We sell robot end-of-arm accessories from a catalogue to system integrators and small automation shops. Their light robots need a pneumatic collision sensor between wrist and tool: it lets go in a crash and stops the robot.

1. We expect to sell 600 a year.
2. It suits a 1 kg tool whose centre of mass is 30 mm beyond the tool face.
3. It runs on filtered air from 1.0 to 6.2 bar. The customer sets the breakaway level by pressure alone.
4. At 6.2 bar it lets go at a nominal 615 N of straight push or 10.1 N m of twist, and it also lets go in tilt. A proof load of 525 N sideways on the tool face leaves no damage.
5. Once tripped, it gives at least 2.5 mm in push and 4 degrees in tilt any way, and pushes back with no more than 120 N.
6. After push or tilt it reseats itself without air, also with the wrist axis horizontal. After a twist the user turns it home. It has one home position per turn, repeatable within 0.05 mm.
7. A 24 V DC stop loop of up to 3 A opens within 10 ms of release, and also on lost air or a broken lead. The plug is a male three-pin M8 to IEC 61076-2-104.
8. Air fittings are M5 or 10-32 UNF, up to 10 mm across. Customers use either.
9. It bolts from the tool side to our adapters: six equally spaced M3 threads on a 57 mm circle, and two opposite 3 mm dowels on that circle, 15 degrees from a thread and 2.5 mm proud.
10. The tool face is blank, at least 36 mm across, for the customer to drill.
11. It fits within 110 by 75 mm in plan and 36 mm in height, without hoses and cable, and weighs at most 270 g.
12. It works in dry, dusty shops.

We have general machining, sheet-metal and assembly shops, and regular suppliers of castings, mouldings, springs, heat treatment, coatings and standard parts.

# The design

**What must hold, and then stop holding**

The sensor has to be stiff until a set load and nearly limp afterwards. A spring strong enough to hold 615 N still pushes with at least 615 N after it yields, against a limit of 120 N, and pressure cannot adjust it. So air does the holding. A disc in a chamber is pressed towards the tool against a seal, and a crash unseats it and dumps the air. A small spring remains to reseat the disc.

That spring comes first. With the wrist axis horizontal, the 1 kg tool pulls with 9.81 N on a lever of 30 mm plus the distance from seal plane to tool face. I lay that out as 20.5 mm, so the moment is 0.50 N m. A spring of 51 N about a seal edge of 17.5 mm radius gives 0.89 N m. Air must supply the other 564 N, and at 0.62 MPa that takes 910 mm², a circle of 34 mm. This fixes the seal ring at 34 mm mean diameter, and I make it 1 mm wide.

The spring is 1.4 mm 304 stainless spring wire, 11 mm outside, with three active coils. Compressed from 16.5 to 12.5 mm it gives 51 N, and after 3.3 mm of travel about 93 N. The wire then sees about 1000 MPa (8 × 93 × 9.6 / (π × 1.4³), times 1.2 for curvature), so it needs a high-strength temper and presetting.

**A metal seal that is also the home position**

A rubber face seal would be easier to make tight, but the disc would then sit on rubber, and home must repeat within 0.05 mm. I let a raised metal ring both carry and seal the disc. Housing and disc are 7075-T6, hard anodised and lapped where they meet. The cost is that any grit on the ring leaks.

In a tilt the disc would hammer that lapped edge. A land 0.1 mm behind the ring prevents this: the disc's flat face reaches 20 mm radius, so at atan(0.1 / 2.5) = 2.3 degrees it meets the land, which takes the crash load. Beyond that radius the face falls away by 5 degrees and lies flat on the land at full tilt. The cover's floor ends both movements, at 3.3 mm of push and 5 degrees of tilt.

**One home per turn, and a twist that lets go**

A plain key would locate the disc but would not release in twist. Three ball-ended screws in 90 degree vees do both, because the balls climb out. They stand 13.5 mm from the axis, inside the seal ring, so their threads never see chamber pressure. Equal spacing would give three homes, so they stand at 0, 130 and 252 degrees.

With greased flanks at a friction of 0.1, twist breaks away at 614 N × 13.5 mm × tan(45° + 5.7°) = 10.1 N m. Flanks of 60 degrees would take it to about 18 N m.

Each ball then presses its flank with 205 N / (cos 45° − 0.1 × sin 45°) = 320 N on a very small contact. The vees therefore lie in a separate ring of hardened stainless steel, with hollow flanks that cup the ball. I estimate 3700 MPa there, which needs a dent test. The ring is bonded into the disc with 0.06 mm of play on diameter, since a press fit could bend the seal face. In a twist the balls lift the disc 0.9 mm off the seal and ride on the hard ring. Brass pins behind side screws hold the locators' setting without marring their threads, and thread locker then takes up the thread play.

The spring must not wind up in an endless twist. It pushes through a phosphor bronze seat whose ball head turns in a socket in the disc. A post on the cover guides the seat with 0.25 mm of radial play. The disc's rim has 0.15 mm, so side loads reach the rim first.

**Letting the air out faster than it comes in**

Each port feeds the chamber through a 1 mm orifice, 0.8 mm² in area. A lift of only 0.1 mm opens π × 34 × 0.1 = 10.7 mm² round the seal. The air leaves past the 16 mm neck in a 20 mm opening and through an open-cell foam collar, which keeps dust out without holding pressure. One port is M5 and the other 10-32, and the unit ships with the 10-32 port plugged. A customer who feeds that one needs an M5 plug for the other.

**The signal**

I want no electronics and no wire across the joint. A brass piston of 7.97 mm presses a normally open snap switch while there is air. Lost air or a broken lead then opens the loop as a crash does. At the end of its stroke the piston works against 2.4 N of return spring and 1.4 N of switch, so it needs 3.8 N / 50 mm² = 0.76 bar.

An O-ring on the piston would stop leakage, but its drag works against a return spring of about 2 N and could hold the contact shut. The piston therefore runs loose in a honed bore, and its lapped rim closes on the cylinder's floor under air. The floor also stops the piston before it crushes the switch. A notched trip screw sets the end of the stroke to 0.13 mm past the click, within 0.25 mm of overtravel. The switch is rated 4 A inductive at 28 V DC, and the M8 plug 3 A.

**Joining the tool without using up its face**

Screws through the tool plate would take room the customer wants to drill. Instead, stem and plate end in tapered flanges of 19.5 mm, drawn together by two alike steel clamp halves with one M2 screw from each side. Two hardened dowels 10 mm apart take the twist, at most 10.1 N m / 10 mm = 1010 N each. Their diameters of 3 and 4 mm allow one way round only. The 3 mm dowel ends flush in the tool face, 5.5 mm off centre, and the customer must drill clear of both.

The proof load puts 525 N × 20.5 mm = 10.8 N m into the neck. At the seal plane the neck is 16 mm outside and 12 mm inside, which gives 39 MPa. Even tripled at the 0.4 mm fillet, that is about 120 MPa against a yield of about 500 MPa for 7075-T6. The disc's web under the vee ring is only 2.7 mm thick and passes this moment on to the seal, so it needs a load test.

**Making 600 a year**

Castings would still need every seal face, bore and thread machined, and pores could leak, so the round aluminium parts are turned from bar and then milled. Chamber, seal ring and land are cut in one chucking, as are the disc's face, rim and neck. The switch housing and lid are milled from 6061-T6. Clamp halves come from turned C45 rings. Piston and lock pins are turned brass, the trip screw turned 303, and the spring seat turned bronze. Springs are coiled and the foam is cut from sheet. Locators, dowels, O-rings, switch and plug are bought.

**Putting it together**

The disc, with its vee ring bonded in, goes up through the housing. Spring seat, spring, O-ring and cover follow, held by six M3 screws. Next come the port plug, the locators with their pins and lock screws, and the switch block on its O-ring. The M8 plug is screwed in, its leads are soldered with the switch held above the block, and their slack lies in a well. With air on, the trip screw is set, and each locator is run down until a flow meter shows a leak, then back until it stops. Lid, foam, plate and clamp go on last.

The foam can be changed by opening the clamp. Resetting a locator is bench work, as it is glued, and one lock screw lies under the switch block.

**Check against the brief**

- Volume: bar work needs no casting or moulding tools, but 600 a year isn't shown. Machining hours, with lapping and honing, and cost must be worked out.
- Push: 614 N at the mean seal diameter, met as a nominal. If the ring seals at its inner or outer edge, it becomes 581 or 648 N.
- Twist: 10.1 N m by calculation. It depends on grease, so to be tested.
- Tilt: met by calculation, at 614 N × 17.5 mm = 10.7 N m as a pure moment. A side force also climbs the vees, and I estimate it trips at 230 to 350 N, depending on direction.
- Proof load: met at the neck; the disc's web, vees, land and clamp to be tested.
- Pressure: breakaway follows it, from 0.1 MPa × 908 mm² + 51 N = 142 N at 1.0 bar to 614 N at 6.2 bar, met. At 1.0 bar the switch has little margin over 0.76 bar plus leakage, to be tested.
- Yield: 3.3 mm and 5 degrees from home, against 2.5 mm and 4 degrees, met. Push-back is 93 N plus a little from trapped air and foam, to be confirmed under 120 N.
- Reseating: 0.89 against 0.50 N m, but friction and side play at the locators are not in that sum; to be tested.
- Home: one per turn, met. I expect 0.025 mm repeatability, to be tested.
- Signal: 24 V and 3 A met, with no reserve in the plug, a male three-pin M8 to IEC 61076-2-104 as asked. Opening should take 4 to 7 ms, to be tested.
- Air fittings: M5 met as shipped. 10-32 isn't met until an M5 plug, which isn't in the model yet, is packed with the unit. The 10.5 mm spot faces take fittings 10 mm across. Adapter: six 3.4 mm holes on 57 mm and two dowel holes 3 mm deep, 15 degrees from a screw hole, met. The bolt pattern is no standard robot flange, so an adapter is always needed.
- Tool face: 39.7 mm inside its chamfer against 36 mm, met in size. It is not blank, as one dowel ends flush in it: either a shorter dowel goes into a blind hole, or the buyer must agree, who hasn't yet.
- Size: 97.5 by 67.8 by 32.5 mm, against 110 by 75 by 36 mm, met.
- Mass: about 240 g, to be weighed.
- Dust: to be tested. The switch lid's 1 mm vent slit has no filter, and needs one if dust reaches the switch.

One limit remains that the brief does not cover: a straight pull on the tool only presses the seal tighter and never trips it. The buyer must be asked whether such a crash can occur.

design.py (build123d, millimetres) builds the pieces and their assembly, and ends with product, the parts list, where each made piece names the folder of its shop programs. Its other words: bodies: what moves as one, the first standing still; joins: how the copies of a body hold; joints: a tree, each at 0 in the pose drawn; after: joints that move first; holds_by: the pair that keeps a setting, or hand, or load; flexible: thin and springy; stops: copies that meet at the end of a range; followers: pushed along until they touch; springs: their two ends; cables: drawn only; order: each copy with the way it comes from, and how far; show: about six seconds of the product at work; bends: pressed aside as the other moves; part_of: the larger machine; yearly: how many are made in a year; spec: the ratings, loads, sizes and flows of such a product; tools: tool points with their payload; tolerances: datums, sizes and fits that matter, by piece. Part 1 of 2:

FILE: design.py
"""Pneumatic collision sensor for a robot's wrist.

Air holds the rocker disc against a metal seal ring in the housing. A push, tilt or twist on the tool plate
unseats the disc, the chamber empties through the foam collar, and the pressure switch opens the stop loop.
"""
import math

from build123d import *


# Body. Angles count from +x; the switch block points to -x.
BODY_D = 65
COVER_T = 5
HOUSING_H = 15
EDGE = 0.6  # chamfer on the body's outer edges
LEAD = 0.3  # lead-in on bores and spigots
BREAK = 0.2  # seams and the mouths of small holes
FLAT_W = 32  # the flat that carries the switch block, tangent to the body
BOLT_CIRCLE = 57
BOLTS, BOLT_ANGLE = 6, 45
BOLT_HOLE, BOLT_CBORE = 3.4, 5.7  # for ISO 4762 M3 screws into the robot's adapter
BOLT_CBORE_DEPTH = 8
MARK_ANGLE = 300  # the alignment line, by which the home position is read
MARK_W, MARK_DEPTH = 1, 0.45
MARK_R = 22  # inner end of the line on the housing's face
RECESS_D = 38  # round the foam collar
RECESS_DEPTH = 3

# Chamber, with heights from the housing's joint face
BORE_D = 43.3
SEAL_Z = 7  # plane of the metal seal
SEAL_D, SEAL_W, SEAL_H = 34, 1, 0.3  # raised seal ring
LAND_STEP, SEAL_FLANK = 0.1, 30  # the land outside the ring takes the disc from 2.3 degrees of tilt on, and so the crash load
OPENING_D = 20  # passes the stem's flange and the vented air
PILOT_D, PILOT_DEPTH = 46, 2.7  # seat of the cover's spigot
COVER_RING_D, COVER_RING_CORD = 47, 1.5  # O-ring
COVER_GLAND = 1.15  # squeezes it by 23 %
TRAVEL = 3.3  # axial compliance
TILT = 5  # angular compliance

# Air ports
PORT_Z = 5.8
PORTS = [(247.5, 5, 0.8, 4.2), (272.5, 4.83, 0.794, 4.05)]  # angle, thread, pitch, tap drill: M5 (ISO 261), 10-32 UNF
SPOT_D, SPOT_DEPTH = 10.5, 1
PORT_THREAD, PORT_DRILL = 6.2, 7.5  # depths under the spot face
ORIFICE_D = 1  # throttles the supply, so that under 0.05 bar stays in the tripped chamber
SENSOR_WAY_D = 1.5  # from the chamber to the flat
PLUG_D, PLUG_H, PLUG_SLOT = 7.8, 3.2, 1.2
PLUG_L = 5.5
PLUG_WASHER_T = 0.6

# Locators: three ball ends in radial vees, unequally spaced so that one position a turn seals.
# A lock pin pushes its locator along the vee, which does not lift the disc.
LOCATOR_R = 13.5
LOCATOR_TURNS = (0, 130, 252)  # from the alignment line
LOCATOR_D, LOCATOR_PITCH, LOCATOR_L = 4, 0.5, 6
LOCATOR_SINK = 1  # ball's tip under the seal plane
SEAT_D, SEAT_BORE, SEAT_H = 32, 21.4, 2.2  # a hardened ring: it carries the vees, and the balls ride on it in a twist
SEAT_FLAT = 14.6  # from the axis: clocks and keys the ring
SEAT_SUNK = 0.1  # under the lapped face
SEAT_PLAY, SEAT_BOSS_D = 0.06, 21  # its groove: a bond line, so that no press fit bends the seal face
VEE_ANGLE, VEE_RUN, VEE_ROOT = 90, 0.6, 1.5  # radial run of a vee, and the slot at its root
VEE_HOLLOW = 0.35  # each flank is part of a cone whose axis lies so far past the middle: it cups the ball, so that a trip leaves no dent
LOCK_Z = 10.2
LOCK_SCREW_D = 2.5
LOCK_SCREW_L = 5
LOCK_CBORE = 6
LOCK_CBORE_DEPTH = 3.5
LOCK_GAP = 0.5  # under the head, so that the screw bears on its pin
LOCK_THREAD = 5.7
LOCK_PIN_D = 1.9

# Cover
COVER_SCREWS, COVER_SCREW_ANGLE = 6, 18
COVER_SCREW_D, COVER_SCREW_L = 3, 6
COVER_CBORE, COVER_CBORE_DEPTH = 5.8, 3.2
COVER_THREAD, COVER_DRILL = 5.2, 6.5  # depths in the housing
SPIGOT_H, SPIGOT_PLAY = 2.5, 0.1
COVER_DOWEL_D, COVER_DOWEL_L, COVER_DOWEL_ANGLE = 2.5, 6, 0  # clocks the cover
ROBOT_DOWEL_D, ROBOT_DOWEL_DEPTH = 3, 3  # for the adapter's ISO 8734 dowels
DOWEL_PRESS, DOWEL_SLIP = -0.02, 0.03  # reamer sizes for the two ends of a dowel
REAM_SHORT = 0.6  # a blind hole is drilled so much deeper than it is reamed
POST_D, POST_TOP = 3.5, 9  # guides the spring seat so loosely that side loads reach the disc's rim first
WELL_D, WELL_Z = 12, 1.5  # holds the spring

# Rocker disc, with heights from its seal face
DISC_D, DISC_T = 43, 5
DISC_RIM_H = 1.2  # spherical land that takes side loads after a trip
FLUTES, FLUTE_ANGLE = 12, 5  # let the air past the rim; at home one faces each port and the sensor's passage
FLUTE_D, FLUTE_CIRCLE = 6, 45
DISC_FACE_D = 40  # beyond it the face falls away by the tilt angle, and lies flat on the housing's land at full tilt
DISC_BACK_D = 38  # lands on the cover at full travel and at full tilt
POCKET_DEPTH = 4.6
SOCKET_R = 6
NECK_D = 16
NECK_FILLET = 0.4
FLANGE_D, FLANGE_T, FLANK = 19.5, 0.9, 20  # the tapered flanges in the clamp

# Bias spring and its seat, with heights from the ball's centre
SPRING_D, SPRING_WIRE, SPRING_COILS, SPRING_FREE = 11, 1.4, 3, 16.5  # 51 N as fitted, 93 N at full travel
PIVOT_R = 5.97
PIVOT_HEAD_Z, PIVOT_SHANK_D = 2, 7.9  # the spring bears under the head
PIVOT_FOOT_Z = -6.5
PIVOT_BORE, PIVOT_BORE_Z = 4, 1

# Tool plate, clamp ring and foam collar
HEIGHT = 32.5
PLATE_D, PLATE_T, PLATE_EDGE = 40.5, 5, 0.4
PLATE_MARK_D, PLATE_MARK_DEPTH = 1.5, 0.3  # the round of the alignment line on its rim
# Two hardened ISO 8734 dowels carry the twist. Their unequal diameters let the plate on one way round only.
LONG_DOWEL_X, LONG_DOWEL_D, LONG_DOWEL_L = -5.5, 3, 12  # along the alignment line; it ends flush with the tool face
SHORT_DOWEL_X, SHORT_DOWEL_D, SHORT_DOWEL_L = 4.5, 4, 10
PLATE_DOWEL_SLIP = 0.01  # reamer size in the stem: 0.05 degrees of play at most
CLAMP_D = 30
CLAMP_H = 5.3  # its halves slide in over the foam
CLAMP_EDGE = 0.3
CLAMP_CLEAR = 0.2  # under the plate
CLAMP_BORE, CLAMP_ROOT_D = 16.5, 20.2
CLAMP_GAP = 0.8  # stays open when tight
CLAMP_SCREW_D, CLAMP_SCREW_L, CLAMP_THREAD = 2, 6, 4
CLAMP_SCREW_X, CLAMP_SEAT_Y = 12.3, 3
CLAMP_HOLE, CLAMP_NOTCH = 2.2, 4.1
FOAM_D, FOAM_T = 36, 5  # drawn as cut; once fitted its edge bulges
FOAM_BORE = 15.6  # hugs the neck and covers the opening: a breather that keeps dust out, and holds no pressure

# Switch block, with x from its root and heights from its underside
BLOCK_L, BLOCK_H, LID_T = 32.5, 11.5, 1.5
SHOULDER_X, TAIL_X, TAIL_W = -11.5, -20.5, 15
NOTCH_X, NOTCH_Y = -19.8, -10.5  # room for the connector's hexagon
CORNER_R = 1.6
LID_EDGE = 0.4
LID_SCREWS = [(-14.2, -9.5), (-4.2, 9.5)]
LID_SCREW_D, LID_SCREW_HEAD = 2, 3.8
LID_SCREW_L, LID_HOLE, LID_THREAD, LID_DRILL = 5, 2.2, 4.2, 5
VENT_X, VENT_Y = -5.5, (-14.4, -2.6)
VENT_W = 1
VENT_WAY_W, VENT_WAY_DEPTH, VENT_WAY_Y = 3.2, 1, -4  # from the pocket to the lid's slit
BLOCK_SCREW_D, BLOCK_CBORE = 2.5, 5
BLOCK_SCREW_Y, BLOCK_SCREW_Z = 12.7, 4.2
BLOCK_SCREW_L, BLOCK_HOLE, BLOCK_GRIP = 16, 2.7, 10
BLOCK_THREAD, BLOCK_DRILL = 6.9, 7.8  # depths in the housing
SWITCH_FLOOR, WIRE_FLOOR = 3.3, 1.5
CAVITY_X, CAVITY_END, CAVITY_W = -7.3, -31, 13
WIRE_WELL_X, WIRE_WELL_Y = -21.5, -4  # where the wire well begins, and the wall that holds the connector
SENSOR_RING_D, SENSOR_RING_CORD, SENSOR_GLAND = 8.5, 1, 0.75  # O-ring in the housing's flat

# Pressure sensor: a loose piston, whose lapped rim shuts on the cylinder's floor under air. A spring drives it back.
CYLINDER_D, CYLINDER_L = 8, 6.3
CLIP_GROOVE_D, CLIP_GROOVE_W, CLIP_X = 8.4, 0.9, -0.6  # for a DIN 472 ring
CLIP_T, CLIP_B, CLIP_LUG, CLIP_GAP, CLIP_HOLE = 0.8, 1.1, 2.4, 2.4, 1
PISTON_D, PISTON_L = 7.97, 4  # a close fit: what slips past must stay well under what the inlet's orifice feeds
PISTON_WELL_D, PISTON_WELL_DEPTH = 6.6, 2.8  # holds its spring
PISTON_STEM_D, PISTON_FLATS = 4.4, 3.4  # the flats hold it while the trip screw is turned
PISTON_THREAD, PISTON_DRILL = 4.2, 4.8  # blind, so that no air passes the thread
KEYWAY_W, KEYWAY_H = 3.6, 5.2  # in the cylinder's floor, for the flats
RETURN_D, RETURN_WIRE, RETURN_COILS, RETURN_FREE = 6.2, 0.4, 3, 9  # the piston's spring, 2 N as fitted
TRIP_SCREW_D, TRIP_SCREW_L = 2, 4
TRIP_RELIEF_D, TRIP_RELIEF_L = 1.5, 0.9
TRIP_HEAD_D, TRIP_HEAD_T = 4.8, 1.4  # it also shields the switch's plunger from the air that slips past
TRIP_NOTCHES, TRIP_NOTCH_D = 6, 1.5  # a blade turns it by these from above, with the lid off
TRIP_PAST = 2  # notches past the click with the piston on its floor: 0.13 of the switch's 0.25 overtravel

# Snap switch, 12.7 x 8.9 x 5.1, normally open
SWITCH_X = -18  # its mounting holes
SWITCH_L, SWITCH_H, SWITCH_T = 12.7, 8.9, 5.1
SWITCH_BELOW, SWITCH_PITCH, SWITCH_HOLE = 1.8, 4.8, 2.25
SWITCH_SCREW_D, SWITCH_SCREW_L = 2, 8
SENSOR_Y = 2.4  # the plunger, and so the cylinder, from the switch's middle
PLUNGER_D, PLUNGER_FREE, PLUNGER_CLICK, PLUNGER_OVER = 1.6, 8.6, 8.1, 0.25  # heights above the holes, and overtravel
LUG_PITCH, LUG_W, LUG_L, LUG_T, LUG_EYE = 4.4, 2, 3, 0.5, 1
SWITCH_WASHER_D, SWITCH_WASHER_T = 4, 0.2

# Male M8 connector, three pins (IEC 61076-2-104), with heights from its seat
M8_X, M8_Z = -26.5, 6
M8_D = 8  # M8 x 1 for the cable's nut
M8_PITCH, M8_TAIL, M8_CUP = 0.5, 4, 2  # the thread in the block and the solder ends
M8_SEAL_D, M8_SEAL_T, M8_HEX, M8_HEX_T = 11, 0.8, 10, 2.5
M8_SEAL_FREE = 1  # the hexagon squeezes it by a fifth
M8_THREAD_END, M8_NOSE_D, M8_L = 7, 6.5, 9.5
M8_BORE, M8_PIN_D, M8_PIN_CIRCLE = 5.5, 1, 3.4
WIRE_D, WIRE_BEND = 0.9, 2.8

# Standard parts: pitch of the metric coarse threads; head and key of ISO 4762 screws
PITCH = {2: 0.4, 2.5: 0.45, 3: 0.5}
CAP_HEAD = {2: (3.8, 1.5), 2.5: (4.5, 2), 3: (5.5, 2.5)}
SMALL_KEY, LOCATOR_KEY = 1.3, 2  # hexagon sockets of the lid screws, and of the locators

# Levels and places that follow
BODY_R = BODY_D / 2
CEILING_Z = SEAL_Z + SEAL_H
LAND_Z = SEAL_Z + LAND_STEP
LAND_R = (SEAL_D + SEAL_W) / 2 + LAND_STEP / math.tan(math.radians(SEAL_FLANK))
DISC_BEVEL = (DISC_D - DISC_FACE_D) / 2 * math.tan(math.radians(TILT))
POCKET_D = 2 * (SOCKET_R + LEAD)
RECESS_Z = HOUSING_H - RECESS_DEPTH
CENTRE_Z = COVER_T + SEAL_Z  # the point that the rocker turns about
STOP_Z = CENTRE_Z - DISC_T - TRAVEL  # the cover's floor
CLAMP_Z = HEIGHT - PLATE_T - CLAMP_CLEAR - CLAMP_H / 2
STEM_H = CLAMP_Z - CENTRE_Z
HUB_H = HEIGHT - PLATE_T - CLAMP_Z
PLATE_DOWELS = [(LONG_DOWEL_X, LONG_DOWEL_D, LONG_DOWEL_L, HUB_H + PLATE_T), (SHORT_DOWEL_X, SHORT_DOWEL_D, SHORT_DOWEL_L, SHORT_DOWEL_L / 2)]  # last: length in the plate
SPRING_FITTED = CENTRE_Z + PIVOT_HEAD_Z - WELL_Z
PIVOT_EDGE_Z = math.sqrt(PIVOT_R ** 2 - (SPRING_D / 2) ** 2)
LOCK_HEAD_R = BODY_R - LOCK_CBORE_DEPTH + LOCK_GAP
LOCK_PIN_R = LOCATOR_R + LOCATOR_D / 2
LOCK_PIN_L = LOCK_HEAD_R - LOCK_SCREW_L - LOCK_PIN_R
LOCK_ANGLES = [(MARK_ANGLE + turn) % 360 for turn in LOCATOR_TURNS]
BLOCK_Z = HOUSING_H - LID_T - BLOCK_H  # the block's underside on the housing
SENSOR_Z = SWITCH_FLOOR + SWITCH_T / 2
PISTON_X = CLIP_X - CLIP_T  # its air side, at rest
PISTON_STROKE = CYLINDER_L + PISTON_X - PISTON_L
PISTON_STEM_L = PISTON_X - CAVITY_X  # over all: at rest the stem ends flush with the cavity's wall
RETURN_FITTED = PISTON_WELL_DEPTH + PISTON_STROKE
PLUNGER_STROKE = PLUNGER_FREE - PLUNGER_CLICK + TRIP_PAST / TRIP_NOTCHES * PITCH[TRIP_SCREW_D]
TRIP_X = SWITCH_X + PLUNGER_FREE + PISTON_STROKE - PLUNGER_STROKE + TRIP_HEAD_T  # under the trip screw's head, at rest
SWITCH_HOLES = [(SWITCH_X, side * SWITCH_PITCH / 2) for side in (-1, 1)]
LOCATOR_BALL_R = LOCATOR_D / 2
VEE_DEPTH = LOCATOR_SINK - SEAT_SUNK - LOCATOR_BALL_R + LOCATOR_BALL_R / math.sin(math.radians(VEE_ANGLE / 2))  # to its apex
VEE_W = 2 * VEE_DEPTH * math.tan(math.radians(VEE_ANGLE / 2))
VEE_BOW = math.hypot(VEE_HOLLOW, VEE_RUN / 2) - VEE_HOLLOW  # of a flank, over the vee's run
ROCK_DROP = DISC_FACE_D / 2 * math.sin(math.radians(TILT)) - LAND_STEP  # the centre sinks so far as the disc rocks on to the land
M8_PINS = [(M8_PIN_CIRCLE / 2, 0), (0, -M8_PIN_CIRCLE / 2), (-M8_PIN_CIRCLE / 2, 0)]  # pins 1, 4 and 3
UP = (Align.CENTER, Align.CENTER, Align.MIN)
DOWN = (Align.CENTER, Align.CENTER, Align.MAX)


def polar(r, angle):
    return r * math.cos(math.radians(angle)), r * math.sin(math.radians(angle))


def on_bolt_circle(count, first):
    return [polar(BOLT_CIRCLE / 2, first + 360 * k / count) for k in range(count)]


def radial(angle, r, z):
    """A place on the body's side whose own z points outward and whose own y points up."""
    return Location(Plane(origin=(*polar(r, angle), z), x_dir=(*polar(1, angle + 90), 0), z_dir=(*polar(1, angle), 0)))


def on_sensor(x, angle=180):
    """A place on the cylinder's axis in the switch block, whose own z points to the switch, or at angle 0 to the root."""
    return Pos(x, SENSOR_Y) * radial(angle, 0, SENSOR_Z)


def flank_z(d):
    """Distance of a clamp flank from the joint face, at diameter d."""
    return FLANGE_T + (FLANGE_D - d) / 2 * math.tan(math.radians(FLANK))


def tap_drill(d):
    return round(d - PITCH[d], 2)


def half_section(points):
    """A turned part's half section from (radius, height) corners."""
    with BuildSketch(Plane.XZ) as section:
        Polygon(*points, align=None)
    return section.sketch


def housing_outline():
    corner = Vector(-BODY_R, FLAT_W / 2)
    tangent = polar(BODY_R, 180 - 2 * math.degrees(math.atan2(FLAT_W / 2, BODY_R)))
    with BuildSketch() as outline:
        with BuildLine():
            Polyline(tangent, corner, (corner.X, -corner.Y), (tangent[0], -tangent[1]))
            ThreePointArc((tangent[0], -tangent[1]), (BODY_R, 0), tangent)
        make_face()
    return outline.sketch


def block_outline():
    with BuildSketch() as outline:
        Polygon((0, FLAT_W / 2), (SHOULDER_X, FLAT_W / 2), (TAIL_X, TAIL_W / 2), (-BLOCK_L, TAIL_W / 2), (-BLOCK_L, -TAIL_W / 2),
                (NOTCH_X, -TAIL_W / 2), (NOTCH_X, NOTCH_Y), (SHOULDER_X, -FLAT_W / 2), (0, -FLAT_W / 2), align=None)
        fillet(outline.vertices().filter_by(lambda v: v.X < 0), CORNER_R)
    return outline.sketch


def cavity_outline():
    half = CAVITY_W / 2
    with BuildSketch() as outline:
        Polygon((CAVITY_X, -half), (CAVITY_X, half), (CAVITY_END, half), (CAVITY_END, WIRE_WELL_Y), (WIRE_WELL_X, WIRE_WELL_Y), (WIRE_WELL_X, -half), align=None)
        fillet(outline.vertices().sort_by_distance((WIRE_WELL_X, WIRE_WELL_Y))[1:], CORNER_R)
    return outline.sketch


def wire_well_outline():
    """The cavity's deeper end, inside the tail."""
    with BuildSketch() as outline:
        with Locations((CAVITY_END, WIRE_WELL_Y)):
            RectangleRounded(WIRE_WELL_X - CAVITY_END, CAVITY_W / 2 - WIRE_WELL_Y, CORNER_R, align=Align.MIN)
    return outline.sketch


def keyway_outline():
    with BuildSketch(Plane.YZ) as outline:
        with Locations((SENSOR_Y, SENSOR_Z)):
            RectangleRounded(KEYWAY_W, KEYWAY_H, CORNER_R)
    return outline.sketch


def seat_outline(play=0):
    """The locator seat's rim with its flat; with play, the outer wall of its groove."""
    with BuildSketch() as outline:
        Circle((SEAT_D + play) / 2)
        split(bisect_by=Plane.YZ.offset(-SEAT_FLAT - play / 2), keep=Keep.TOP)
        fillet(outline.vertices().group_by(Axis.X)[0], CORNER_R)
    return outline.sketch


def vee_outline():
    """A vee's mouth: two hollow flanks and round ends."""
    with BuildSketch() as outline:
        with BuildLine():
            SagittaArc((-VEE_RUN / 2, 0), (VEE_RUN / 2, 0), VEE_BOW)
            mirror(about=Plane.XZ)
        make_face()
        offset(amount=VEE_W / 2 - VEE_BOW)
    return outline.sketch


def make_housing():
    gland_r = COVER_RING_D / 2 + COVER_RING_CORD
    seal_in, seal_out = (SEAL_D - SEAL_W) / 2, (SEAL_D + SEAL_W) / 2
    with BuildPart() as housing:
        extrude(housing_outline(), amount=HOUSING_H)
        chamfer(housing.edges().group_by(Axis.Z)[-1], EDGE)
        chamfer(housing.edges().group_by(Axis.Z)[0], BREAK)
        # O-ring gland, pilot, chamber, land, seal ring, opening and the collar's recess
        revolve(half_section([
            (0, 0), (gland_r, 0), (gland_r, COVER_GLAND), (PILOT_D / 2 + LEAD, COVER_GLAND), (PILOT_D / 2, COVER_GLAND + LEAD),
            (PILOT_D / 2, PILOT_DEPTH), (BORE_D / 2 + LEAD, PILOT_DEPTH), (BORE_D / 2, PILOT_DEPTH + LEAD), (BORE_D / 2, LAND_Z),
            (LAND_R, LAND_Z), (seal_out, SEAL_Z), (seal_in, SEAL_Z), (seal_in - SEAL_H, CEILING_Z),
            (OPENING_D / 2 + LEAD, CEILING_Z), (OPENING_D / 2, CEILING_Z + LEAD), (OPENING_D / 2, RECESS_Z),
            (RECESS_D / 2, RECESS_Z), (RECESS_D / 2, HOUSING_H - LEAD), (RECESS_D / 2 + LEAD, HOUSING_H), (0, HOUSING_H)]), Axis.Z, mode=Mode.SUBTRACT)
        with Locations((0, 0, HOUSING_H)), PolarLocations(BOLT_CIRCLE / 2, BOLTS, BOLT_ANGLE):
            CounterBoreHole(BOLT_HOLE / 2, BOLT_CBORE / 2, BOLT_CBORE_DEPTH)
            CounterSinkHole(BOLT_HOLE / 2, BOLT_CBORE / 2 + BREAK, BOLT_CBORE_DEPTH, 90)
        with PolarLocations(BOLT_CIRCLE / 2, COVER_SCREWS, COVER_SCREW_ANGLE):
            Hole(COVER_SCREW_D / 2, COVER_THREAD)
            Hole(tap_drill(COVER_SCREW_D) / 2, COVER_DRILL)
        with Locations(Location((*polar(BOLT_CIRCLE / 2, COVER_DOWEL_ANGLE), 0), (180, 0, 0))):
            CounterSinkHole((COVER_DOWEL_D + DOWEL_SLIP) / 2, COVER_DOWEL_D / 2 + LEAD, COVER_DOWEL_L / 2 + 2 * REAM_SHORT, 90)
        # Locators, and the lock screw and pin that meet each from the side; the third screw lies under the switch block
        for angle in LOCK_ANGLES:
            with Locations((*polar(LOCATOR_R, angle), RECESS_Z)):
                Hole(LOCATOR_D / 2, RECESS_Z - SEAL_Z)
            with Locations(radial(angle, BODY_R - LOCK_CBORE_DEPTH, LOCK_Z)):
                Cylinder(LOCK_CBORE / 2, 2 * LOCK_CBORE_DEPTH, align=UP, mode=Mode.SUBTRACT)
                Cylinder(LOCK_SCREW_D / 2, LOCK_THREAD, align=DOWN, mode=Mode.SUBTRACT)
                Cylinder(tap_drill(LOCK_SCREW_D) / 2, BODY_R - LOCK_CBORE_DEPTH - LOCATOR_R, align=DOWN, mode=Mode.SUBTRACT)
        for angle, thread, _, drill in PORTS:
            with Locations(radial(angle, BODY_R - SPOT_DEPTH, PORT_Z)):
                Cylinder(SPOT_D / 2, 2 * SPOT_DEPTH, align=UP, mode=Mode.SUBTRACT)
                Cylinder(thread / 2, PORT_THREAD, align=DOWN, mode=Mode.SUBTRACT)
                Cylinder(drill / 2, PORT_DRILL, align=DOWN, mode=Mode.SUBTRACT)
                Cylinder(ORIFICE_D / 2, BODY_R - BORE_D / 2, align=DOWN, mode=Mode.SUBTRACT)
        # The flat: O-ring gland, passage to the sensor, two tapped holes
        with Locations(Pos(0, SENSOR_Y) * radial(180, BODY_R, BLOCK_Z + SENSOR_Z)):
            Hole(SENSOR_RING_D / 2 + SENSOR_RING_CORD, SENSOR_GLAND)
        with Locations(radial(180, BODY_R, PORT_Z)):
            Hole(SENSOR_WAY_D / 2, BODY_R - BORE_D / 2 + 1)
        with Locations(radial(180, BODY_R, BLOCK_Z + BLOCK_SCREW_Z)), GridLocations(2 * BLOCK_SCREW_Y, 0, 2, 1):
            Hole(BLOCK_SCREW_D / 2, BLOCK_THREAD)
            Hole(tap_drill(BLOCK_SCREW_D) / 2, BLOCK_DRILL)
        # Alignment line: across the face, and down the side from the lock screw
        with BuildSketch(Plane.XY.offset(HOUSING_H)):
            SlotCenterPoint(polar(BODY_R, MARK_ANGLE), polar(MARK_R, MARK_ANGLE), MARK_W)
        extrude(amount=-MARK_DEPTH, mode=Mode.SUBTRACT)
        with BuildSketch(Plane(radial(MARK_ANGLE, BODY_R, 0))):
            SlotCenterPoint((0, (LOCK_Z + MARK_W) / 2), (0, MARK_W), MARK_W)
        extrude(amount=-MARK_DEPTH, mode=Mode.SUBTRACT)
    return housing.part


def make_cover():
    spigot_r, top = (PILOT_D - SPIGOT_PLAY) / 2, COVER_T + SPIGOT_H
    with BuildPart() as cover:
        revolve(half_section([
            (0, 0), (BODY_R - EDGE, 0), (BODY_R, EDGE), (BODY_R, COVER_T - BREAK), (BODY_R - BREAK, COVER_T), (spigot_r, COVER_T),
            (spigot_r, top - LEAD), (spigot_r - LEAD, top), (BORE_D / 2, top), (BORE_D / 2, STOP_Z), (WELL_D / 2, STOP_Z), (WELL_D / 2, WELL_Z),
            (POST_D / 2, WELL_Z), (POST_D / 2, POST_TOP - LEAD), (POST_D / 2 - LEAD, POST_TOP), (0, POST_TOP)]), Axis.Z)
        with PolarLocations(BOLT_CIRCLE / 2, BOLTS, BOLT_ANGLE):
            Hole(BOLT_HOLE / 2)
        with PolarLocations(BOLT_CIRCLE / 2, COVER_SCREWS, COVER_SCREW_ANGLE), Locations(Rot(180, 0, 0)):
            CounterBoreHole(BOLT_HOLE / 2, COVER_CBORE / 2, COVER_CBORE_DEPTH)
        with PolarLocations(BOLT_CIRCLE / 2, 2, MARK_ANGLE), Locations(Rot(180, 0, 0)):
            CounterSinkHole(ROBOT_DOWEL_D / 2, ROBOT_DOWEL_D / 2 + LEAD, ROBOT_DOWEL_DEPTH + REAM_SHORT, 90)
        with Locations((*polar(BOLT_CIRCLE / 2, COVER_DOWEL_ANGLE), COVER_T)):
            CounterSinkHole((COVER_DOWEL_D + DOWEL_PRESS) / 2, COVER_DOWEL_D / 2 + LEAD, COVER_DOWEL_L / 2 + REAM_SHORT, 90)
    return cover.part


def make_rocker_disc():
    """The seal face lies on z = 0, and +x is the alignment line."""
    rim = lambda z: (math.sqrt((DISC_D / 2) ** 2 - z * z), z)
    roof = POCKET_DEPTH - DISC_T
    with BuildPart() as disc:
        with BuildSketch(Plane.XZ) as section:
            with BuildLine():
                Polyline((0, SOCKET_R), (0, STEM_H), (FLANGE_D / 2 - LEAD, STEM_H), (FLANGE_D / 2, STEM_H - LEAD), (FLANGE_D / 2, STEM_H - FLANGE_T),
                         (NECK_D / 2, STEM_H - flank_z(NECK_D)), (NECK_D / 2, 0), (DISC_FACE_D / 2, 0), rim(-DISC_BEVEL))
                RadiusArc(rim(-DISC_BEVEL), rim(-DISC_RIM_H), DISC_D / 2)
                Polyline(rim(-DISC_RIM_H), (DISC_BACK_D / 2, -DISC_T), (POCKET_D / 2 + LEAD, -DISC_T), (POCKET_D / 2, LEAD - DISC_T),
                         (POCKET_D / 2, roof), (SOCKET_R, roof), (SOCKET_R, 0))
                RadiusArc((SOCKET_R, 0), (0, SOCKET_R), -SOCKET_R)
            make_face()
            fillet(section.vertices().sort_by_distance((NECK_D / 2, 0))[0], NECK_FILLET)
        revolve(axis=Axis.Z)
        with PolarLocations(FLUTE_CIRCLE / 2, FLUTES, FLUTE_ANGLE):
            Hole(FLUTE_D / 2, DISC_T)
        with BuildSketch():
            add(seat_outline(SEAT_PLAY))
            Circle(SEAT_BOSS_D / 2, mode=Mode.SUBTRACT)
        extrude(amount=-SEAT_SUNK - SEAT_H, mode=Mode.SUBTRACT)
        for x, d, length, in_plate in PLATE_DOWELS:
            with Locations((x, 0, STEM_H)):
                CounterSinkHole((d + PLATE_DOWEL_SLIP) / 2, d / 2 + LEAD, length - in_plate + 2 * REAM_SHORT, 90)
    return disc.part


def make_locator_seat():
    """The track lies on z = 0, and +x is the alignment line."""
    with BuildPart() as seat:
        revolve(half_section([
            (SEAT_BORE / 2, 0), (SEAT_D / 2, 0), (SEAT_D / 2, LEAD - SEAT_H), (SEAT_D / 2 - LEAD, -SEAT_H), (SEAT_BORE / 2, -SEAT_H)]), Axis.Z)
        with BuildSketch(Plane.YZ.offset(-SEAT_FLAT)):
            Rectangle(SEAT_D, 4 * SEAT_H)
        extrude(amount=-SEAT_D / 2, mode=Mode.SUBTRACT)
        for turn in LOCATOR_TURNS:
            with BuildSketch(Location((*polar(LOCATOR_R, turn), 0), turn)):
                add(vee_outline())
            extrude(amount=-VEE_DEPTH * (1 - VEE_ROOT / VEE_W) - BREAK, taper=VEE_ANGLE / 2, mode=Mode.SUBTRACT)
            with BuildSketch(Location((*polar(LOCATOR_R, turn), 0), turn)):
                SlotCenterToCenter(VEE_RUN, VEE_ROOT)
            extrude(amount=-SEAT_H, mode=Mode.SUBTRACT)
    return seat.part


def make_spring_seat():
    """Its ball head lets the disc rock and twist without winding the spring. The origin is the ball's centre."""
    r = PIVOT_SHANK_D / 2
    with BuildPart() as seat:
        with BuildSketch(Plane.XZ):
            with BuildLine():
                Polyline((0, PIVOT_R), (0, PIVOT_FOOT_Z), (r - LEAD, PIVOT_FOOT_Z), (r, PIVOT_FOOT_Z + LEAD), (r, PIVOT_HEAD_Z),
                         (SPRING_D / 2, PIVOT_HEAD_Z), (SPRING_D / 2, PIVOT_EDGE_Z))
                RadiusArc((SPRING_D / 2, PIVOT_EDGE_Z), (0, PIVOT_R), -PIVOT_R)
            make_face()
        revolve(axis=Axis.Z)
        with Locations(Location((0, 0, PIVOT_FOOT_Z), (180, 0, 0))):
            CounterSinkHole(PIVOT_BORE / 2, PIVOT_BORE / 2 + LEAD, PIVOT_BORE_Z - PIVOT_FOOT_Z, 90)
    return seat.part


def make_bias_spring():
    with BuildPart() as spring:
        Cylinder(SPRING_D / 2, SPRING_FITTED, align=UP)
        Hole(SPRING_D / 2 - SPRING_WIRE)
    return spring.part


def make_lock_pin():
    with BuildPart() as pin:
        Cylinder(LOCK_PIN_D / 2, LOCK_PIN_L, align=UP)
        chamfer(pin.edges().sort_by(Axis.Z)[0], LEAD)
    return pin.part


def make_foam_collar():
    with BuildPart() as collar:
        with BuildSketch():
            Circle(FOAM_D / 2)
            Circle(FOAM_BORE / 2, mode=Mode.SUBTRACT)
        extrude(amount=FOAM_T)
    return collar.part


def make_tool_plate():
    """The hub's face lies on z = 0, and +x is the alignment line. The user drills the blank face for the tool."""
    r, top = PLATE_D / 2, HUB_H + PLATE_T
    with BuildPart() as plate:
        revolve(half_section([
            (0, 0), (FLANGE_D / 2 - LEAD, 0), (FLANGE_D / 2, LEAD), (FLANGE_D / 2, FLANGE_T), (NECK_D / 2, flank_z(NECK_D)), (NECK_D / 2, HUB_H),
            (r - PLATE_EDGE, HUB_H), (r, HUB_H + PLATE_EDGE), (r, top - PLATE_EDGE), (r - PLATE_EDGE, top), (0, top)]), Axis.Z)
        for x, d, _, in_plate in PLATE_DOWELS:
            with Locations(Location((x, 0, 0), (180, 0, 0))):
                CounterSinkHole((d + DOWEL_PRESS) / 2, d / 2 + LEAD, in_plate + 2 * REAM_SHORT, 90)
        with Locations((r - PLATE_MARK_DEPTH + PLATE_MARK_D / 2, 0, HUB_H)):
            Cylinder(PLATE_MARK_D / 2, PLATE_T, align=UP, mode=Mode.SUBTRACT)  # alignment line
    return plate.part


def make_clamp_half():
    """Two alike make the ring: each takes the head of one screw and the thread of the other."""
    r, h = CLAMP_D / 2, CLAMP_H / 2
    upper = [(CLAMP_ROOT_D / 2, flank_z(CLAMP_ROOT_D)), (CLAMP_BORE / 2, flank_z(CLAMP_BORE)), (CLAMP_BORE / 2, h), (r - CLAMP_EDGE, h), (r, h - CLAMP_EDGE)]
    with BuildPart() as half:
        revolve(half_section(upper + [(x, -z) for x, z in reversed(upper)]), Axis.Z)
        split(bisect_by=Plane.XZ.offset(CLAMP_GAP / 2), keep=Keep.TOP)
        with Locations(Location((CLAMP_SCREW_X, -CLAMP_SEAT_Y, 0), (90, 0, 0))):
            Hole(CLAMP_HOLE / 2)
        with BuildSketch(Plane.XZ.offset(CLAMP_SEAT_Y)):
            SlotCenterPoint((r, 0), (CLAMP_SCREW_X, 0), CLAMP_NOTCH)
        extrude(amount=r, mode=Mode.SUBTRACT)  # takes the screw's head
        with Locations(Location((-CLAMP_SCREW_X, -CLAMP_GAP / 2, 0), (-90, 0, 0))):
            Hole(CLAMP_SCREW_D / 2, CLAMP_THREAD)
            Hole(tap_drill(CLAMP_SCREW_D) / 2)
    return half.part


def make_switch_housing():
    """The root, which lies on the housing's flat, is at x = 0."""
    with BuildPart() as block:
        extrude(block_outline(), amount=BLOCK_H)
        chamfer(block.edges().group_by(Axis.Z)[0], BREAK)
        extrude(Pos(0, 0, SWITCH_FLOOR) * cavity_outline(), amount=BLOCK_H, dir=(0, 0, 1), mode=Mode.SUBTRACT)
        extrude(Pos(0, 0, WIRE_FLOOR) * wire_well_outline(), amount=BLOCK_H, dir=(0, 0, 1), mode=Mode.SUBTRACT)
        with BuildSketch(Plane.XY.offset(BLOCK_H)):
            SlotCenterPoint((CAVITY_X - 1, VENT_WAY_Y), (VENT_X, VENT_WAY_Y), VENT_WAY_W)
        extrude(amount=-VENT_WAY_DEPTH, mode=Mode.SUBTRACT)
        # The sensor's cylinder: its floor stops the piston before the switch is crushed
        with Locations(on_sensor(0, 0)):
            CounterSinkHole(CYLINDER_D / 2, CYLINDER_D / 2 + BREAK, CYLINDER_L, 90)
        extrude(keyway_outline(), amount=CAVITY_X - 1, mode=Mode.SUBTRACT)
        with Locations(on_sensor(CLIP_X, 0)):
            Cylinder(CLIP_GROOVE_D / 2, CLIP_GROOVE_W, align=DOWN, mode=Mode.SUBTRACT)
        with Locations(radial(180, BLOCK_GRIP, BLOCK_SCREW_Z)), GridLocations(2 * BLOCK_SCREW_Y, 0, 2, 1):
            Cylinder(BLOCK_CBORE / 2, BLOCK_GRIP, align=UP, mode=Mode.SUBTRACT)
            Cylinder(BLOCK_HOLE / 2, BLOCK_GRIP, align=DOWN, mode=Mode.SUBTRACT)
        with Locations(Location((M8_X, -TAIL_W / 2, M8_Z), (90, 0, 0))):
            Cylinder(M8_D / 2, M8_TAIL + 1, align=DOWN, mode=Mode.SUBTRACT)  # M8 x 0.5 for the connector
        with Locations(*SWITCH_HOLES):
            Hole(SWITCH_SCREW_D / 2, SWITCH_FLOOR)
        with Locations(*[(x, y, BLOCK_H) for x, y in LID_SCREWS]):
            Hole(LID_SCREW_D / 2, LID_THREAD)
            Hole(tap_drill(LID_SCREW_D) / 2, LID_DRILL)
    return block.part


def make_switch_lid():
    with BuildPart() as lid:
        extrude(block_outline(), amount=LID_T)
        chamfer(lid.edges().group_by(Axis.Z)[-1], LID_EDGE)
        with Locations(*[(x, y, LID_T) for x, y in LID_SCREWS]):
            CounterSinkHole(LID_HOLE / 2, LID_SCREW_HEAD / 2, counter_sink_angle=90)
        with BuildSketch():
            SlotCenterPoint((VENT_X, sum(VENT_Y) / 2), (VENT_X, VENT_Y[0]), VENT_W)
        extrude(amount=LID_T, mode=Mode.SUBTRACT)  # lets out the air that slips past the piston
    return lid.part


def make_sensor_piston():
    """The face that the air pushes lies on z = 0."""
    r, stem, floor = PISTON_D / 2, PISTON_STEM_D / 2, PISTON_L - PISTON_WELL_DEPTH
    with BuildPart() as piston:
        revolve(half_section([
            (0, 0), (r, 0), (r, PISTON_L - BREAK), (r - BREAK, PISTON_L), (PISTON_WELL_D / 2, PISTON_L), (PISTON_WELL_D / 2, floor), (stem, floor),
            (stem, PISTON_STEM_L - BREAK), (stem - BREAK, PISTON_STEM_L), (0, PISTON_STEM_L)]), Axis.Z)
        with BuildSketch(Plane.XY.offset(PISTON_L - LEAD)):
            Circle(stem + BREAK)
            Rectangle(PISTON_FLATS, PISTON_D, mode=Mode.SUBTRACT)
        extrude(amount=PISTON_STEM_L, mode=Mode.SUBTRACT)
        with Locations((0, 0, PISTON_STEM_L)):
            Hole(TRIP_SCREW_D / 2, PISTON_THREAD)
            Hole(tap_drill(TRIP_SCREW_D) / 2, PISTON_DRILL)
    return piston.part


def make_piston_spring():
    with BuildPart() as spring:
        Cylinder(RETURN_D / 2, RETURN_FITTED, align=UP)
        Hole(RETURN_D / 2 - RETURN_WIRE)
    return spring.part


def make_trip_screw():
    """The underside of its head lies on z = 0."""
    r = TRIP_SCREW_D / 2
    with BuildPart() as screw:
        revolve(half_section([
            (0, -TRIP_SCREW_L), (r - LEAD, -TRIP_SCREW_L), (r, LEAD - TRIP_SCREW_L), (r, -TRIP_RELIEF_L), (TRIP_RELIEF_D / 2, -TRIP_RELIEF_L),
            (TRIP_RELIEF_D / 2, 0), (TRIP_HEAD_D / 2, 0), (TRIP_HEAD_D / 2, TRIP_HEAD_T), (0, TRIP_HEAD_T)]), Axis.Z)
        with PolarLocations(TRIP_HEAD_D / 2, TRIP_NOTCHES):
            Hole(TRIP_NOTCH_D / 2)
    return screw.part


# Bought parts

def make_cap_screw(d, length):
    head, key = CAP_HEAD[d]
    with BuildPart() as screw:
        Cylinder(head / 2, d, align=UP)
        Cylinder(d / 2, length, align=DOWN)
        chamfer(screw.edges().group_by(Axis.Z)[-1] + screw.edges().group_by(Axis.Z)[0], d / 10)
        with BuildSketch(Plane.XY.offset(d)):
            RegularPolygon(key / 2, 6, major_radius=False)
        extrude(amount=-0.55 * d, mode=Mode.SUBTRACT)
    return screw.part


def make_lid_screw():
    sink = (LID_SCREW_HEAD - LID_SCREW_D) / 2
    with BuildPart() as screw:
        Cone(LID_SCREW_D / 2, LID_SCREW_HEAD / 2, sink, align=DOWN)
        Cylinder(LID_SCREW_D / 2, LID_SCREW_L, align=DOWN)
        with BuildSketch():
            RegularPolygon(SMALL_KEY / 2, 6, major_radius=False)
        extrude(amount=-sink, mode=Mode.SUBTRACT)
    return screw.part


def make_locator():
    """A set screw with a hardened hemispherical end. The origin is the ball's centre."""
    top = LOCATOR_L - LOCATOR_BALL_R
    with BuildPart() as locator:
        Sphere(LOCATOR_BALL_R, arc_size2=0, align=DOWN)
        Cylinder(LOCATOR_D / 2, top, align=UP)
        with BuildSketch(Plane.XY.offset(top)):
            RegularPolygon(LOCATOR_KEY / 2, 6, major_radius=False)
        extrude(amount=-1.8, mode=Mode.SUBTRACT)
    return locator.part


def make_dowel(d, length):
    with BuildPart() as dowel:
        Cylinder(d / 2, length, align=UP)
        chamfer(dowel.edges().filter_by(GeomType.CIRCLE), d / 10)
    return dowel.part


def make_hardened_dowel(d, length):
    """ISO 8734. The end with the lead, which is pressed in, lies on z = 0."""
    lead = 0.5
    with BuildPart() as dowel:
        with Locations((0, 0, lead)):
            Cylinder(d / 2, length - lead, align=UP)
        fillet(dowel.edges().sort_by(Axis.Z)[-1], 0.08 * d)
        Cone(d / 2 - lead * math.tan(math.radians(15)), d / 2, lead, align=UP)
    return dowel.part


def make_switch_washer():
    with BuildPart() as washer:
        Cylinder(SWITCH_WASHER_D / 2, SWITCH_WASHER_T, align=UP)
        Hole(SWITCH_SCREW_D / 2 + 0.05)
    return washer.part


def make_o_ring(bore, cord):
    with BuildPart() as ring:
        Torus((bore + cord) / 2, cord / 2)
    return ring.part


def make_port_plug():
    with BuildPart() as plug:
        Cylinder(PLUG_D / 2, PLUG_H, align=UP)
        Cylinder(PORTS[1][1] / 2, PLUG_L, align=DOWN)
        chamfer(plug.edges().group_by(Axis.Z)[-1] + plug.edges().group_by(Axis.Z)[0], LEAD)
        with Locations((0, 0, PLUG_H)):
            Box(PLUG_D, PLUG_SLOT, PLUG_SLOT, align=DOWN, mode=Mode.SUBTRACT)
    return plug.part


def make_plug_washer():
    with BuildPart() as washer:
        Cylinder(PLUG_D / 2, PLUG_WASHER_T, align=UP)
        Hole(PORTS[1][1] / 2 + 0.05)
    return washer.part


def make_piston_clip():
    """DIN 472, sprung into its groove."""
    r = CLIP_GROOVE_D / 2
    reach, across = r - CLIP_LUG + CLIP_HOLE, CLIP_GAP / 2 + CLIP_HOLE
    turn = math.asin(across / reach)
    with BuildPart() as clip:
        with BuildSketch() as ring:
            Circle(r + CLIP_B)
            with Locations((0, -0.2 * CLIP_B)):
                Circle(r - 0.8 * CLIP_B, mode=Mode.SUBTRACT)  # it thins towards its lugs
            with Locations(Rot(0, 0, math.degrees(turn))), Locations((-CLIP_GAP / 4, -r)):
                Rectangle(2 * CLIP_HOLE + CLIP_GAP / 2, 2 * CLIP_LUG)
            mirror(about=Plane.YZ)
            Circle(r, mode=Mode.INTERSECT)
            Rectangle(CLIP_GAP, 2 * r, align=(Align.CENTER, Align.MAX), mode=Mode.SUBTRACT)
            fillet(ring.vertices(), 0.2 * CLIP_B)
            with Locations(*[(side * across, -reach * math.cos(turn)) for side in (-1, 1)]):
                Circle(CLIP_HOLE / 2, mode=Mode.SUBTRACT)  # for the pliers
        extrude(amount=CLIP_T)
    return clip.part


def make_switch_case():
    top = SWITCH_H - SWITCH_BELOW
    with BuildPart() as case:
        with Locations((0, top - SWITCH_H / 2)):
            Box(SWITCH_L, SWITCH_H, SWITCH_T, align=UP)
        chamfer(case.edges().filter_by(Axis.Z), 0.4)
        with GridLocations(SWITCH_PITCH, 0, 2, 1):
            Hole(SWITCH_HOLE / 2)
        with Locations(Location((SENSOR_Y, top - 1, SWITCH_T / 2), (90, 0, 0))):
            Cylinder(PLUNGER_D / 2 + 0.05, 2.4, mode=Mode.SUBTRACT)  # the plunger's guide
    return case.part


def make_switch_plunger():
    with BuildPart() as plunger:
        with Locations(Location((SENSOR_Y, PLUNGER_FREE, SWITCH_T / 2), (90, 0, 0))):
            Cylinder(PLUNGER_D / 2, PLUNGER_FREE - SWITCH_H + SWITCH_BELOW + 1.2, align=UP)
        fillet(plunger.edges().group_by(Axis.Y)[-1], PLUNGER_D / 5)
    return plunger.part


def make_switch_terminals():
    """Two solder lugs: normally open in the middle, common at the plunger's end."""
    with BuildPart() as terminals:
        with BuildSketch(*[Plane.YZ.offset(x - LUG_T / 2) for x in (0, LUG_PITCH)]):
            with Locations((-SWITCH_BELOW - LUG_L / 2, SWITCH_T / 2)):
                Rectangle(LUG_L, LUG_W)
            with Locations((LUG_EYE - SWITCH_BELOW - LUG_L, SWITCH_T / 2)):
                Circle(LUG_EYE / 2, mode=Mode.SUBTRACT)
        extrude(amount=LUG_T)
    return terminals.part


def make_connector_shell():
    step = (M8_D - M8_NOSE_D) / 2
    with BuildPart() as shell:
        with BuildSketch(Plane.XY.offset(M8_SEAL_T)):
            RegularPolygon(M8_HEX / 2, 6, major_radius=False, rotation=30)
        extrude(amount=M8_HEX_T)
        with Locations((0, 0, M8_SEAL_T + M8_HEX_T)):
            Cone(M8_HEX / 2 + 2 * M8_HEX_T, M8_HEX / 2, M8_HEX_T, align=DOWN, mode=Mode.INTERSECT)
        revolve(half_section([
            (0, -M8_TAIL), (M8_D / 2, -M8_TAIL), (M8_D / 2, M8_THREAD_END), (M8_NOSE_D / 2, M8_THREAD_END + step),
            (M8_NOSE_D / 2, M8_L - BREAK), (M8_NOSE_D / 2 - BREAK, M8_L), (0, M8_L)]), Axis.Z)
        Hole(M8_BORE / 2)
        Cylinder(M8_BORE / 2 + LEAD, M8_SEAL_T, align=DOWN, mode=Mode.SUBTRACT)  # the insert's bead sits here
    return shell.part


def make_connector_insert():
    with BuildPart() as insert:
        with Locations((0, 0, -M8_TAIL)):
            Cylinder(M8_BORE / 2, M8_TAIL + M8_L - BREAK, align=UP)
        Cylinder(M8_BORE / 2 + LEAD, M8_SEAL_T, align=DOWN)
        with Locations((0, 0, M8_SEAL_T + M8_HEX_T)):
            Cylinder(M8_BORE / 2 - 0.1, M8_L, align=UP, mode=Mode.SUBTRACT)  # takes the cable's socket
        with Locations(*M8_PINS):
            Hole(M8_PIN_D / 2)
    return insert.part


def make_connector_pins():
    with BuildPart() as pins:
        with Locations(*[(x, y, -M8_TAIL - M8_CUP) for x, y in M8_PINS]):
            Cylinder(M8_PIN_D / 2, M8_CUP + M8_TAIL + M8_L - 0.6, align=UP)
        fillet(pins.edges().group_by(Axis.Z)[-1], 0.3)
    return pins.part


def make_connector_seal():
    with BuildPart() as seal:
        with Locations((0, 0, M8_SEAL_T)):
            Cylinder(M8_SEAL_D / 2, M8_SEAL_FREE, align=DOWN)
        Hole(M8_D / 2)
    return seal.part

# Where the sub-assemblies sit
ON_LINE = Rot(0, 0, MARK_ANGLE)
AT_DISC = Pos(0, 0, CENTRE_Z) * ON_LINE
AT_CLAMP = Pos(0, 0, CLAMP_Z) * ON_LINE
AT_DOWELS = [AT_CLAMP * Location((x, 0, in_plate), (180, 0, 0)) for x, _, _, in_plate in PLATE_DOWELS]
AT_BLOCK = Pos(-BODY_R, 0, COVER_T + BLOCK_Z)
AT_SWITCH = AT_BLOCK * Location(Plane(origin=(SWITCH_X, 0, SWITCH_FLOOR + SWITCH_T), x_dir=(0, 1, 0), z_dir=(0, 0, -1)))
AT_M8 = AT_BLOCK * Location((M8_X, -TAIL_W / 2, M8_Z), (90, 0, 0))
AT_PLUG = radial(PORTS[1][0], BODY_R - SPOT_DEPTH, COVER_T + PORT_Z)
AT_PISTON = AT_BLOCK * on_sensor(PISTON_X)

if __name__ == "__main__":
    locator, lock_pin, clamp_half, lid_screw = make_locator(), make_lock_pin(), make_clamp_half(), make_lid_screw()
    cover_screw, lock_screw = make_cap_screw(COVER_SCREW_D, COVER_SCREW_L), make_cap_screw(LOCK_SCREW_D, LOCK_SCREW_L)
    clamp_screw, block_screw = make_cap_screw(CLAMP_SCREW_D, CLAMP_SCREW_L), make_cap_screw(BLOCK_SCREW_D, BLOCK_SCREW_L)
    switch_screw, switch_washer = make_cap_screw(SWITCH_SCREW_D, SWITCH_SCREW_L), make_switch_washer()
    assembly = Compound(children=[
        Pos(0, 0, COVER_T) * make_housing(),  # Housing-1
        Location() * make_cover(),  # Cover-1
        Pos(0, 0, COVER_T + COVER_GLAND / 2) * make_o_ring(COVER_RING_D, COVER_RING_CORD),  # Cover O-ring-1
        Pos(*polar(BOLT_CIRCLE / 2, COVER_DOWEL_ANGLE), COVER_T - COVER_DOWEL_L / 2) * make_dowel(COVER_DOWEL_D, COVER_DOWEL_L),  # Cover dowel-1
        *[place * Location((0, 0, COVER_CBORE_DEPTH), (180, 0, 0)) * cover_screw for place in PolarLocations(BOLT_CIRCLE / 2, COVER_SCREWS, COVER_SCREW_ANGLE)],  # Cover screw
        AT_DISC * make_rocker_disc(),  # Rocker disc-1
        AT_DISC * Pos(0, 0, -SEAT_SUNK) * make_locator_seat(),  # Locator seat-1
        *[AT_DISC * Pos(*polar(LOCATOR_R, turn), LOCATOR_BALL_R - LOCATOR_SINK) * locator for turn in LOCATOR_TURNS],  # Locator
        *[radial(angle, LOCK_PIN_R, COVER_T + LOCK_Z) * lock_pin for angle in LOCK_ANGLES],  # Lock pin
        *[radial(angle, LOCK_HEAD_R, COVER_T + LOCK_Z) * lock_screw for angle in LOCK_ANGLES],  # Lock screw
        Pos(0, 0, CENTRE_Z) * make_spring_seat(),  # Spring seat-1
        Pos(0, 0, WELL_Z) * make_bias_spring(),  # Bias spring-1
        AT_PLUG * make_plug_washer(),  # Plug washer-1
        AT_PLUG * Pos(0, 0, PLUG_WASHER_T) * make_port_plug(),  # Port plug-1
        Pos(0, 0, COVER_T + RECESS_Z) * make_foam_collar(),  # Foam collar-1
        AT_CLAMP * make_tool_plate(),  # Tool plate-1
        AT_DOWELS[0] * make_hardened_dowel(LONG_DOWEL_D, LONG_DOWEL_L),  # Long dowel-1
        AT_DOWELS[1] * make_hardened_dowel(SHORT_DOWEL_D, SHORT_DOWEL_L),  # Short dowel-1
        *[AT_CLAMP * Rot(0, 0, turn) * clamp_half for turn in (0, 180)],  # Clamp half
        *[AT_CLAMP * Rot(0, 0, turn) * Location((CLAMP_SCREW_X, -CLAMP_SEAT_Y, 0), (90, 0, 0)) * clamp_screw for turn in (0, 180)],  # Clamp screw
        AT_BLOCK * make_switch_housing(),  # Switch housing-1
        AT_BLOCK * on_sensor(SENSOR_GLAND / 2) * make_o_ring(SENSOR_RING_D, SENSOR_RING_CORD),  # Sensor O-ring-1
        *[AT_BLOCK * Pos(0, side * BLOCK_SCREW_Y) * radial(180, BLOCK_GRIP, BLOCK_SCREW_Z) * block_screw for side in (-1, 1)],  # Block screw
        AT_PISTON * make_sensor_piston(),  # Sensor piston-1
        AT_PISTON * Pos(0, 0, -CLIP_T) * make_piston_clip(),  # Piston circlip-1
        AT_PISTON * Pos(0, 0, PISTON_L - PISTON_WELL_DEPTH) * make_piston_spring(),  # Piston spring-1
        AT_BLOCK * on_sensor(TRIP_X) * make_trip_screw(),  # Trip screw-1
        AT_SWITCH * make_switch_case(),  # Switch case-1
        AT_SWITCH * make_switch_plunger(),  # Switch plunger-1
        AT_SWITCH * make_switch_terminals(),  # Switch terminals-1
        *[AT_BLOCK * Pos(x, y, SWITCH_FLOOR + SWITCH_T) * switch_washer for x, y in SWITCH_HOLES],  # Switch washer
        *[AT_BLOCK * Pos(x, y, SWITCH_FLOOR + SWITCH_T + SWITCH_WASHER_T) * switch_screw for x, y in SWITCH_HOLES],  # Switch screw
        AT_M8 * make_connector_shell(),  # Connector shell-1
        AT_M8 * make_connector_insert(),  # Connector insert-1
        AT_M8 * make_connector_pins(),  # Connector pins-1
        AT_M8 * make_connector_seal(),  # Connector seal-1
        AT_BLOCK * Pos(0, 0, BLOCK_H) * make_switch_lid(),  # Switch lid-1
        *[AT_BLOCK * Pos(x, y, BLOCK_H + LID_T) * lid_screw for x, y in LID_SCREWS],  # Lid screw
    ])


def point(place, *local):
    return list((place * Pos(*local)).position)


def way(angle):
    return [*polar(1, angle), 0]


def copies(name, count=2):
    return [f"{name}-{k + 1}" for k in range(count)]


ANODISED = "#5c5558 anodised aluminium"
SWITCH = "subminiature microswitch 12.7 x 8.9 x 5.1, normally open, solder lugs, 1.4 N, 0.25 overtravel, 28 V DC: 7 A resistive, 4 A inductive"
CONNECTOR = "circular connector M8 A, male, 3 pins, front mount M8 x 0.5, with leads, 60 V, 3 A"
LOCATORS = len(LOCATOR_TURNS)
PIN_1, PIN_4 = (Vector(point(AT_M8, x, y, -M8_TAIL - M8_CUP)) for x, y in M8_PINS[:2])
NORMALLY_OPEN, COMMON = (Vector(point(AT_SWITCH, x, LUG_EYE - SWITCH_BELOW - LUG_L, (SWITCH_T - LUG_W) / 2)) for x in (0, LUG_PITCH))  # the lugs' upper edges
LOOP = Vector(PIN_1.X - WIRE_BEND, NORMALLY_OPEN.Y + WIRE_BEND, PIN_1.Z)  # the middle of the brown lead's slack
RISER = PIN_4 + (0, WIRE_BEND, WIRE_BEND)  # where the black lead begins its arch
ARCH = Vector(COMMON.X - RISER.X, COMMON.Y - RISER.Y, 0)
PISTON_AT = point(AT_PISTON, 0, 0, 0)

product = {
    "name": "Pneumatic collision sensor for a robot wrist",
    "yearly": 600,
    "part_of": "industrial robot",
    "pieces": {
        "Housing": {"folder": "housing", "material": "aluminium 7075-T6", "finish": ANODISED},
        "Cover": {"folder": "cover", "material": "aluminium 7075-T6", "finish": "#514b4e anodised aluminium"},
        "Rocker disc": {"folder": "rocker_disc", "material": "aluminium 7075-T6", "finish": ANODISED},
        "Locator seat": {"folder": "locator_seat", "material": "stainless steel 420", "finish": "ground steel"},
        "Spring seat": {"folder": "spring_seat", "material": "phosphor bronze", "finish": "bronze"},
        "Bias spring": {"folder": "bias_spring", "material": "stainless steel 304", "finish": "stainless steel"},
        "Lock pin": {"folder": "lock_pin", "material": "brass C360", "finish": "brass"},
        "Foam collar": {"folder": "foam_collar", "material": "foam", "finish": "#3a3632 foam"},  # open-cell polyurethane
        "Tool plate": {"folder": "tool_plate", "material": "aluminium 7075-T6", "finish": "#67656a anodised aluminium"},
        "Clamp half": {"folder": "clamp_half", "material": "steel C45", "finish": "blackened steel"},
        "Switch housing": {"folder": "switch_housing", "material": "aluminium 6061-T6", "finish": ANODISED},
        "Switch lid": {"folder": "switch_lid", "material": "aluminium 6061-T6", "finish": ANODISED},
        "Sensor piston": {"folder": "sensor_piston", "material": "brass C360", "finish": "brass",
                          "threads": [{"male": False, "d": TRIP_SCREW_D, "pitch": PITCH[TRIP_SCREW_D], "from": [0, 0, PISTON_STEM_L], "to": [0, 0, PISTON_STEM_L - PISTON_THREAD]}]},
        "Piston spring": {"folder": "piston_spring", "material": "stainless steel 304", "finish": "stainless steel"},
        "Trip screw": {"folder": "trip_screw", "material": "stainless steel 303", "finish": "stainless steel",
                       "threads": [{"male": True, "d": TRIP_SCREW_D, "pitch": PITCH[TRIP_SCREW_D], "from": [0, 0, -TRIP_RELIEF_L], "to": [0, 0, -TRIP_SCREW_L]}]},
        "Cover O-ring": {"bought": f"ORING {COVER_RING_D}x{COVER_RING_CORD}", "material": "rubber NBR"},
        "Sensor O-ring": {"bought": f"ORING {SENSOR_RING_D}x{SENSOR_RING_CORD}", "material": "rubber NBR"},
        "Cover dowel": {"bought": f"ISO2338 {COVER_DOWEL_D}x{COVER_DOWEL_L}"},
        "Long dowel": {"bought": f"hardened dowel pin {LONG_DOWEL_D} m6 x {LONG_DOWEL_L}, steel, ISO 8734", "material": "hardened steel, 60 HRC",
                       "finish": "ground steel", "grams": 0.67},
        "Short dowel": {"bought": f"hardened dowel pin {SHORT_DOWEL_D} m6 x {SHORT_DOWEL_L}, steel, ISO 8734", "material": "hardened steel, 60 HRC",
                        "finish": "ground steel", "grams": 0.99},
        "Cover screw": {"bought": f"ISO4762 M{COVER_SCREW_D}x{COVER_SCREW_L}", "finish": "stainless steel"},
        "Lock screw": {"bought": f"ISO4762 M{LOCK_SCREW_D}x{LOCK_SCREW_L}", "finish": "stainless steel"},
        "Clamp screw": {"bought": f"ISO4762 M{CLAMP_SCREW_D}x{CLAMP_SCREW_L}", "finish": "blackened steel"},  # class 12.9, at 0.35 N m
        "Block screw": {"bought": f"ISO4762 M{BLOCK_SCREW_D}x{BLOCK_SCREW_L}", "finish": "stainless steel"},
        "Switch screw": {"bought": f"ISO4762 M{SWITCH_SCREW_D}x{SWITCH_SCREW_L}", "finish": "stainless steel"},
        "Switch washer": {"bought": "shim washer for M2, 2.1 x 4 x 0.2, stainless", "material": "stainless steel", "finish": "stainless steel", "grams": 0.01},
        "Lid screw": {"bought": "countersunk socket screw M2 x 5, head 3.8", "material": "stainless steel", "finish": "stainless steel", "grams": 0.13,
                      "threads": [{"male": True, "d": LID_SCREW_D, "pitch": PITCH[LID_SCREW_D], "from": [0, 0, -1], "to": [0, 0, -LID_SCREW_L]}]},
        "Locator": {"bought": "ball-end set screw M4 x 0.5 x 6, hardened stainless, 58 HRC", "material": "hardened stainless steel", "finish": "ground steel", "grams": 0.47,
                    "threads": [{"male": True, "d": LOCATOR_D, "pitch": LOCATOR_PITCH, "from": [0, 0, LOCATOR_L - LOCATOR_BALL_R], "to": [0, 0, -LOCATOR_BALL_R / 2]}]},
        "Port plug": {"bought": "slotted screw plug 10-32 UNF, brass", "material": "brass", "finish": "brass", "grams": 2,
                      "threads": [{"male": True, "d": PORTS[1][1], "pitch": PORTS[1][2], "from": [0, 0, 0], "to": [0, 0, -PLUG_L]}]},
        "Plug washer": {"bought": "sealing washer for 10-32, 4.9 x 7.8 x 0.6, nylon", "material": "nylon", "finish": "black plastic", "grams": 0.02},
        "Piston circlip": {"bought": "bore circlip DIN 472 8 x 0.8, groove 8.4 x 0.9", "material": "spring steel", "finish": "blackened spring steel", "grams": 0.14, "flexible": True},
        "Switch case": {"bought": SWITCH, "material": "pbt", "finish": "black plastic", "grams": 0.9},
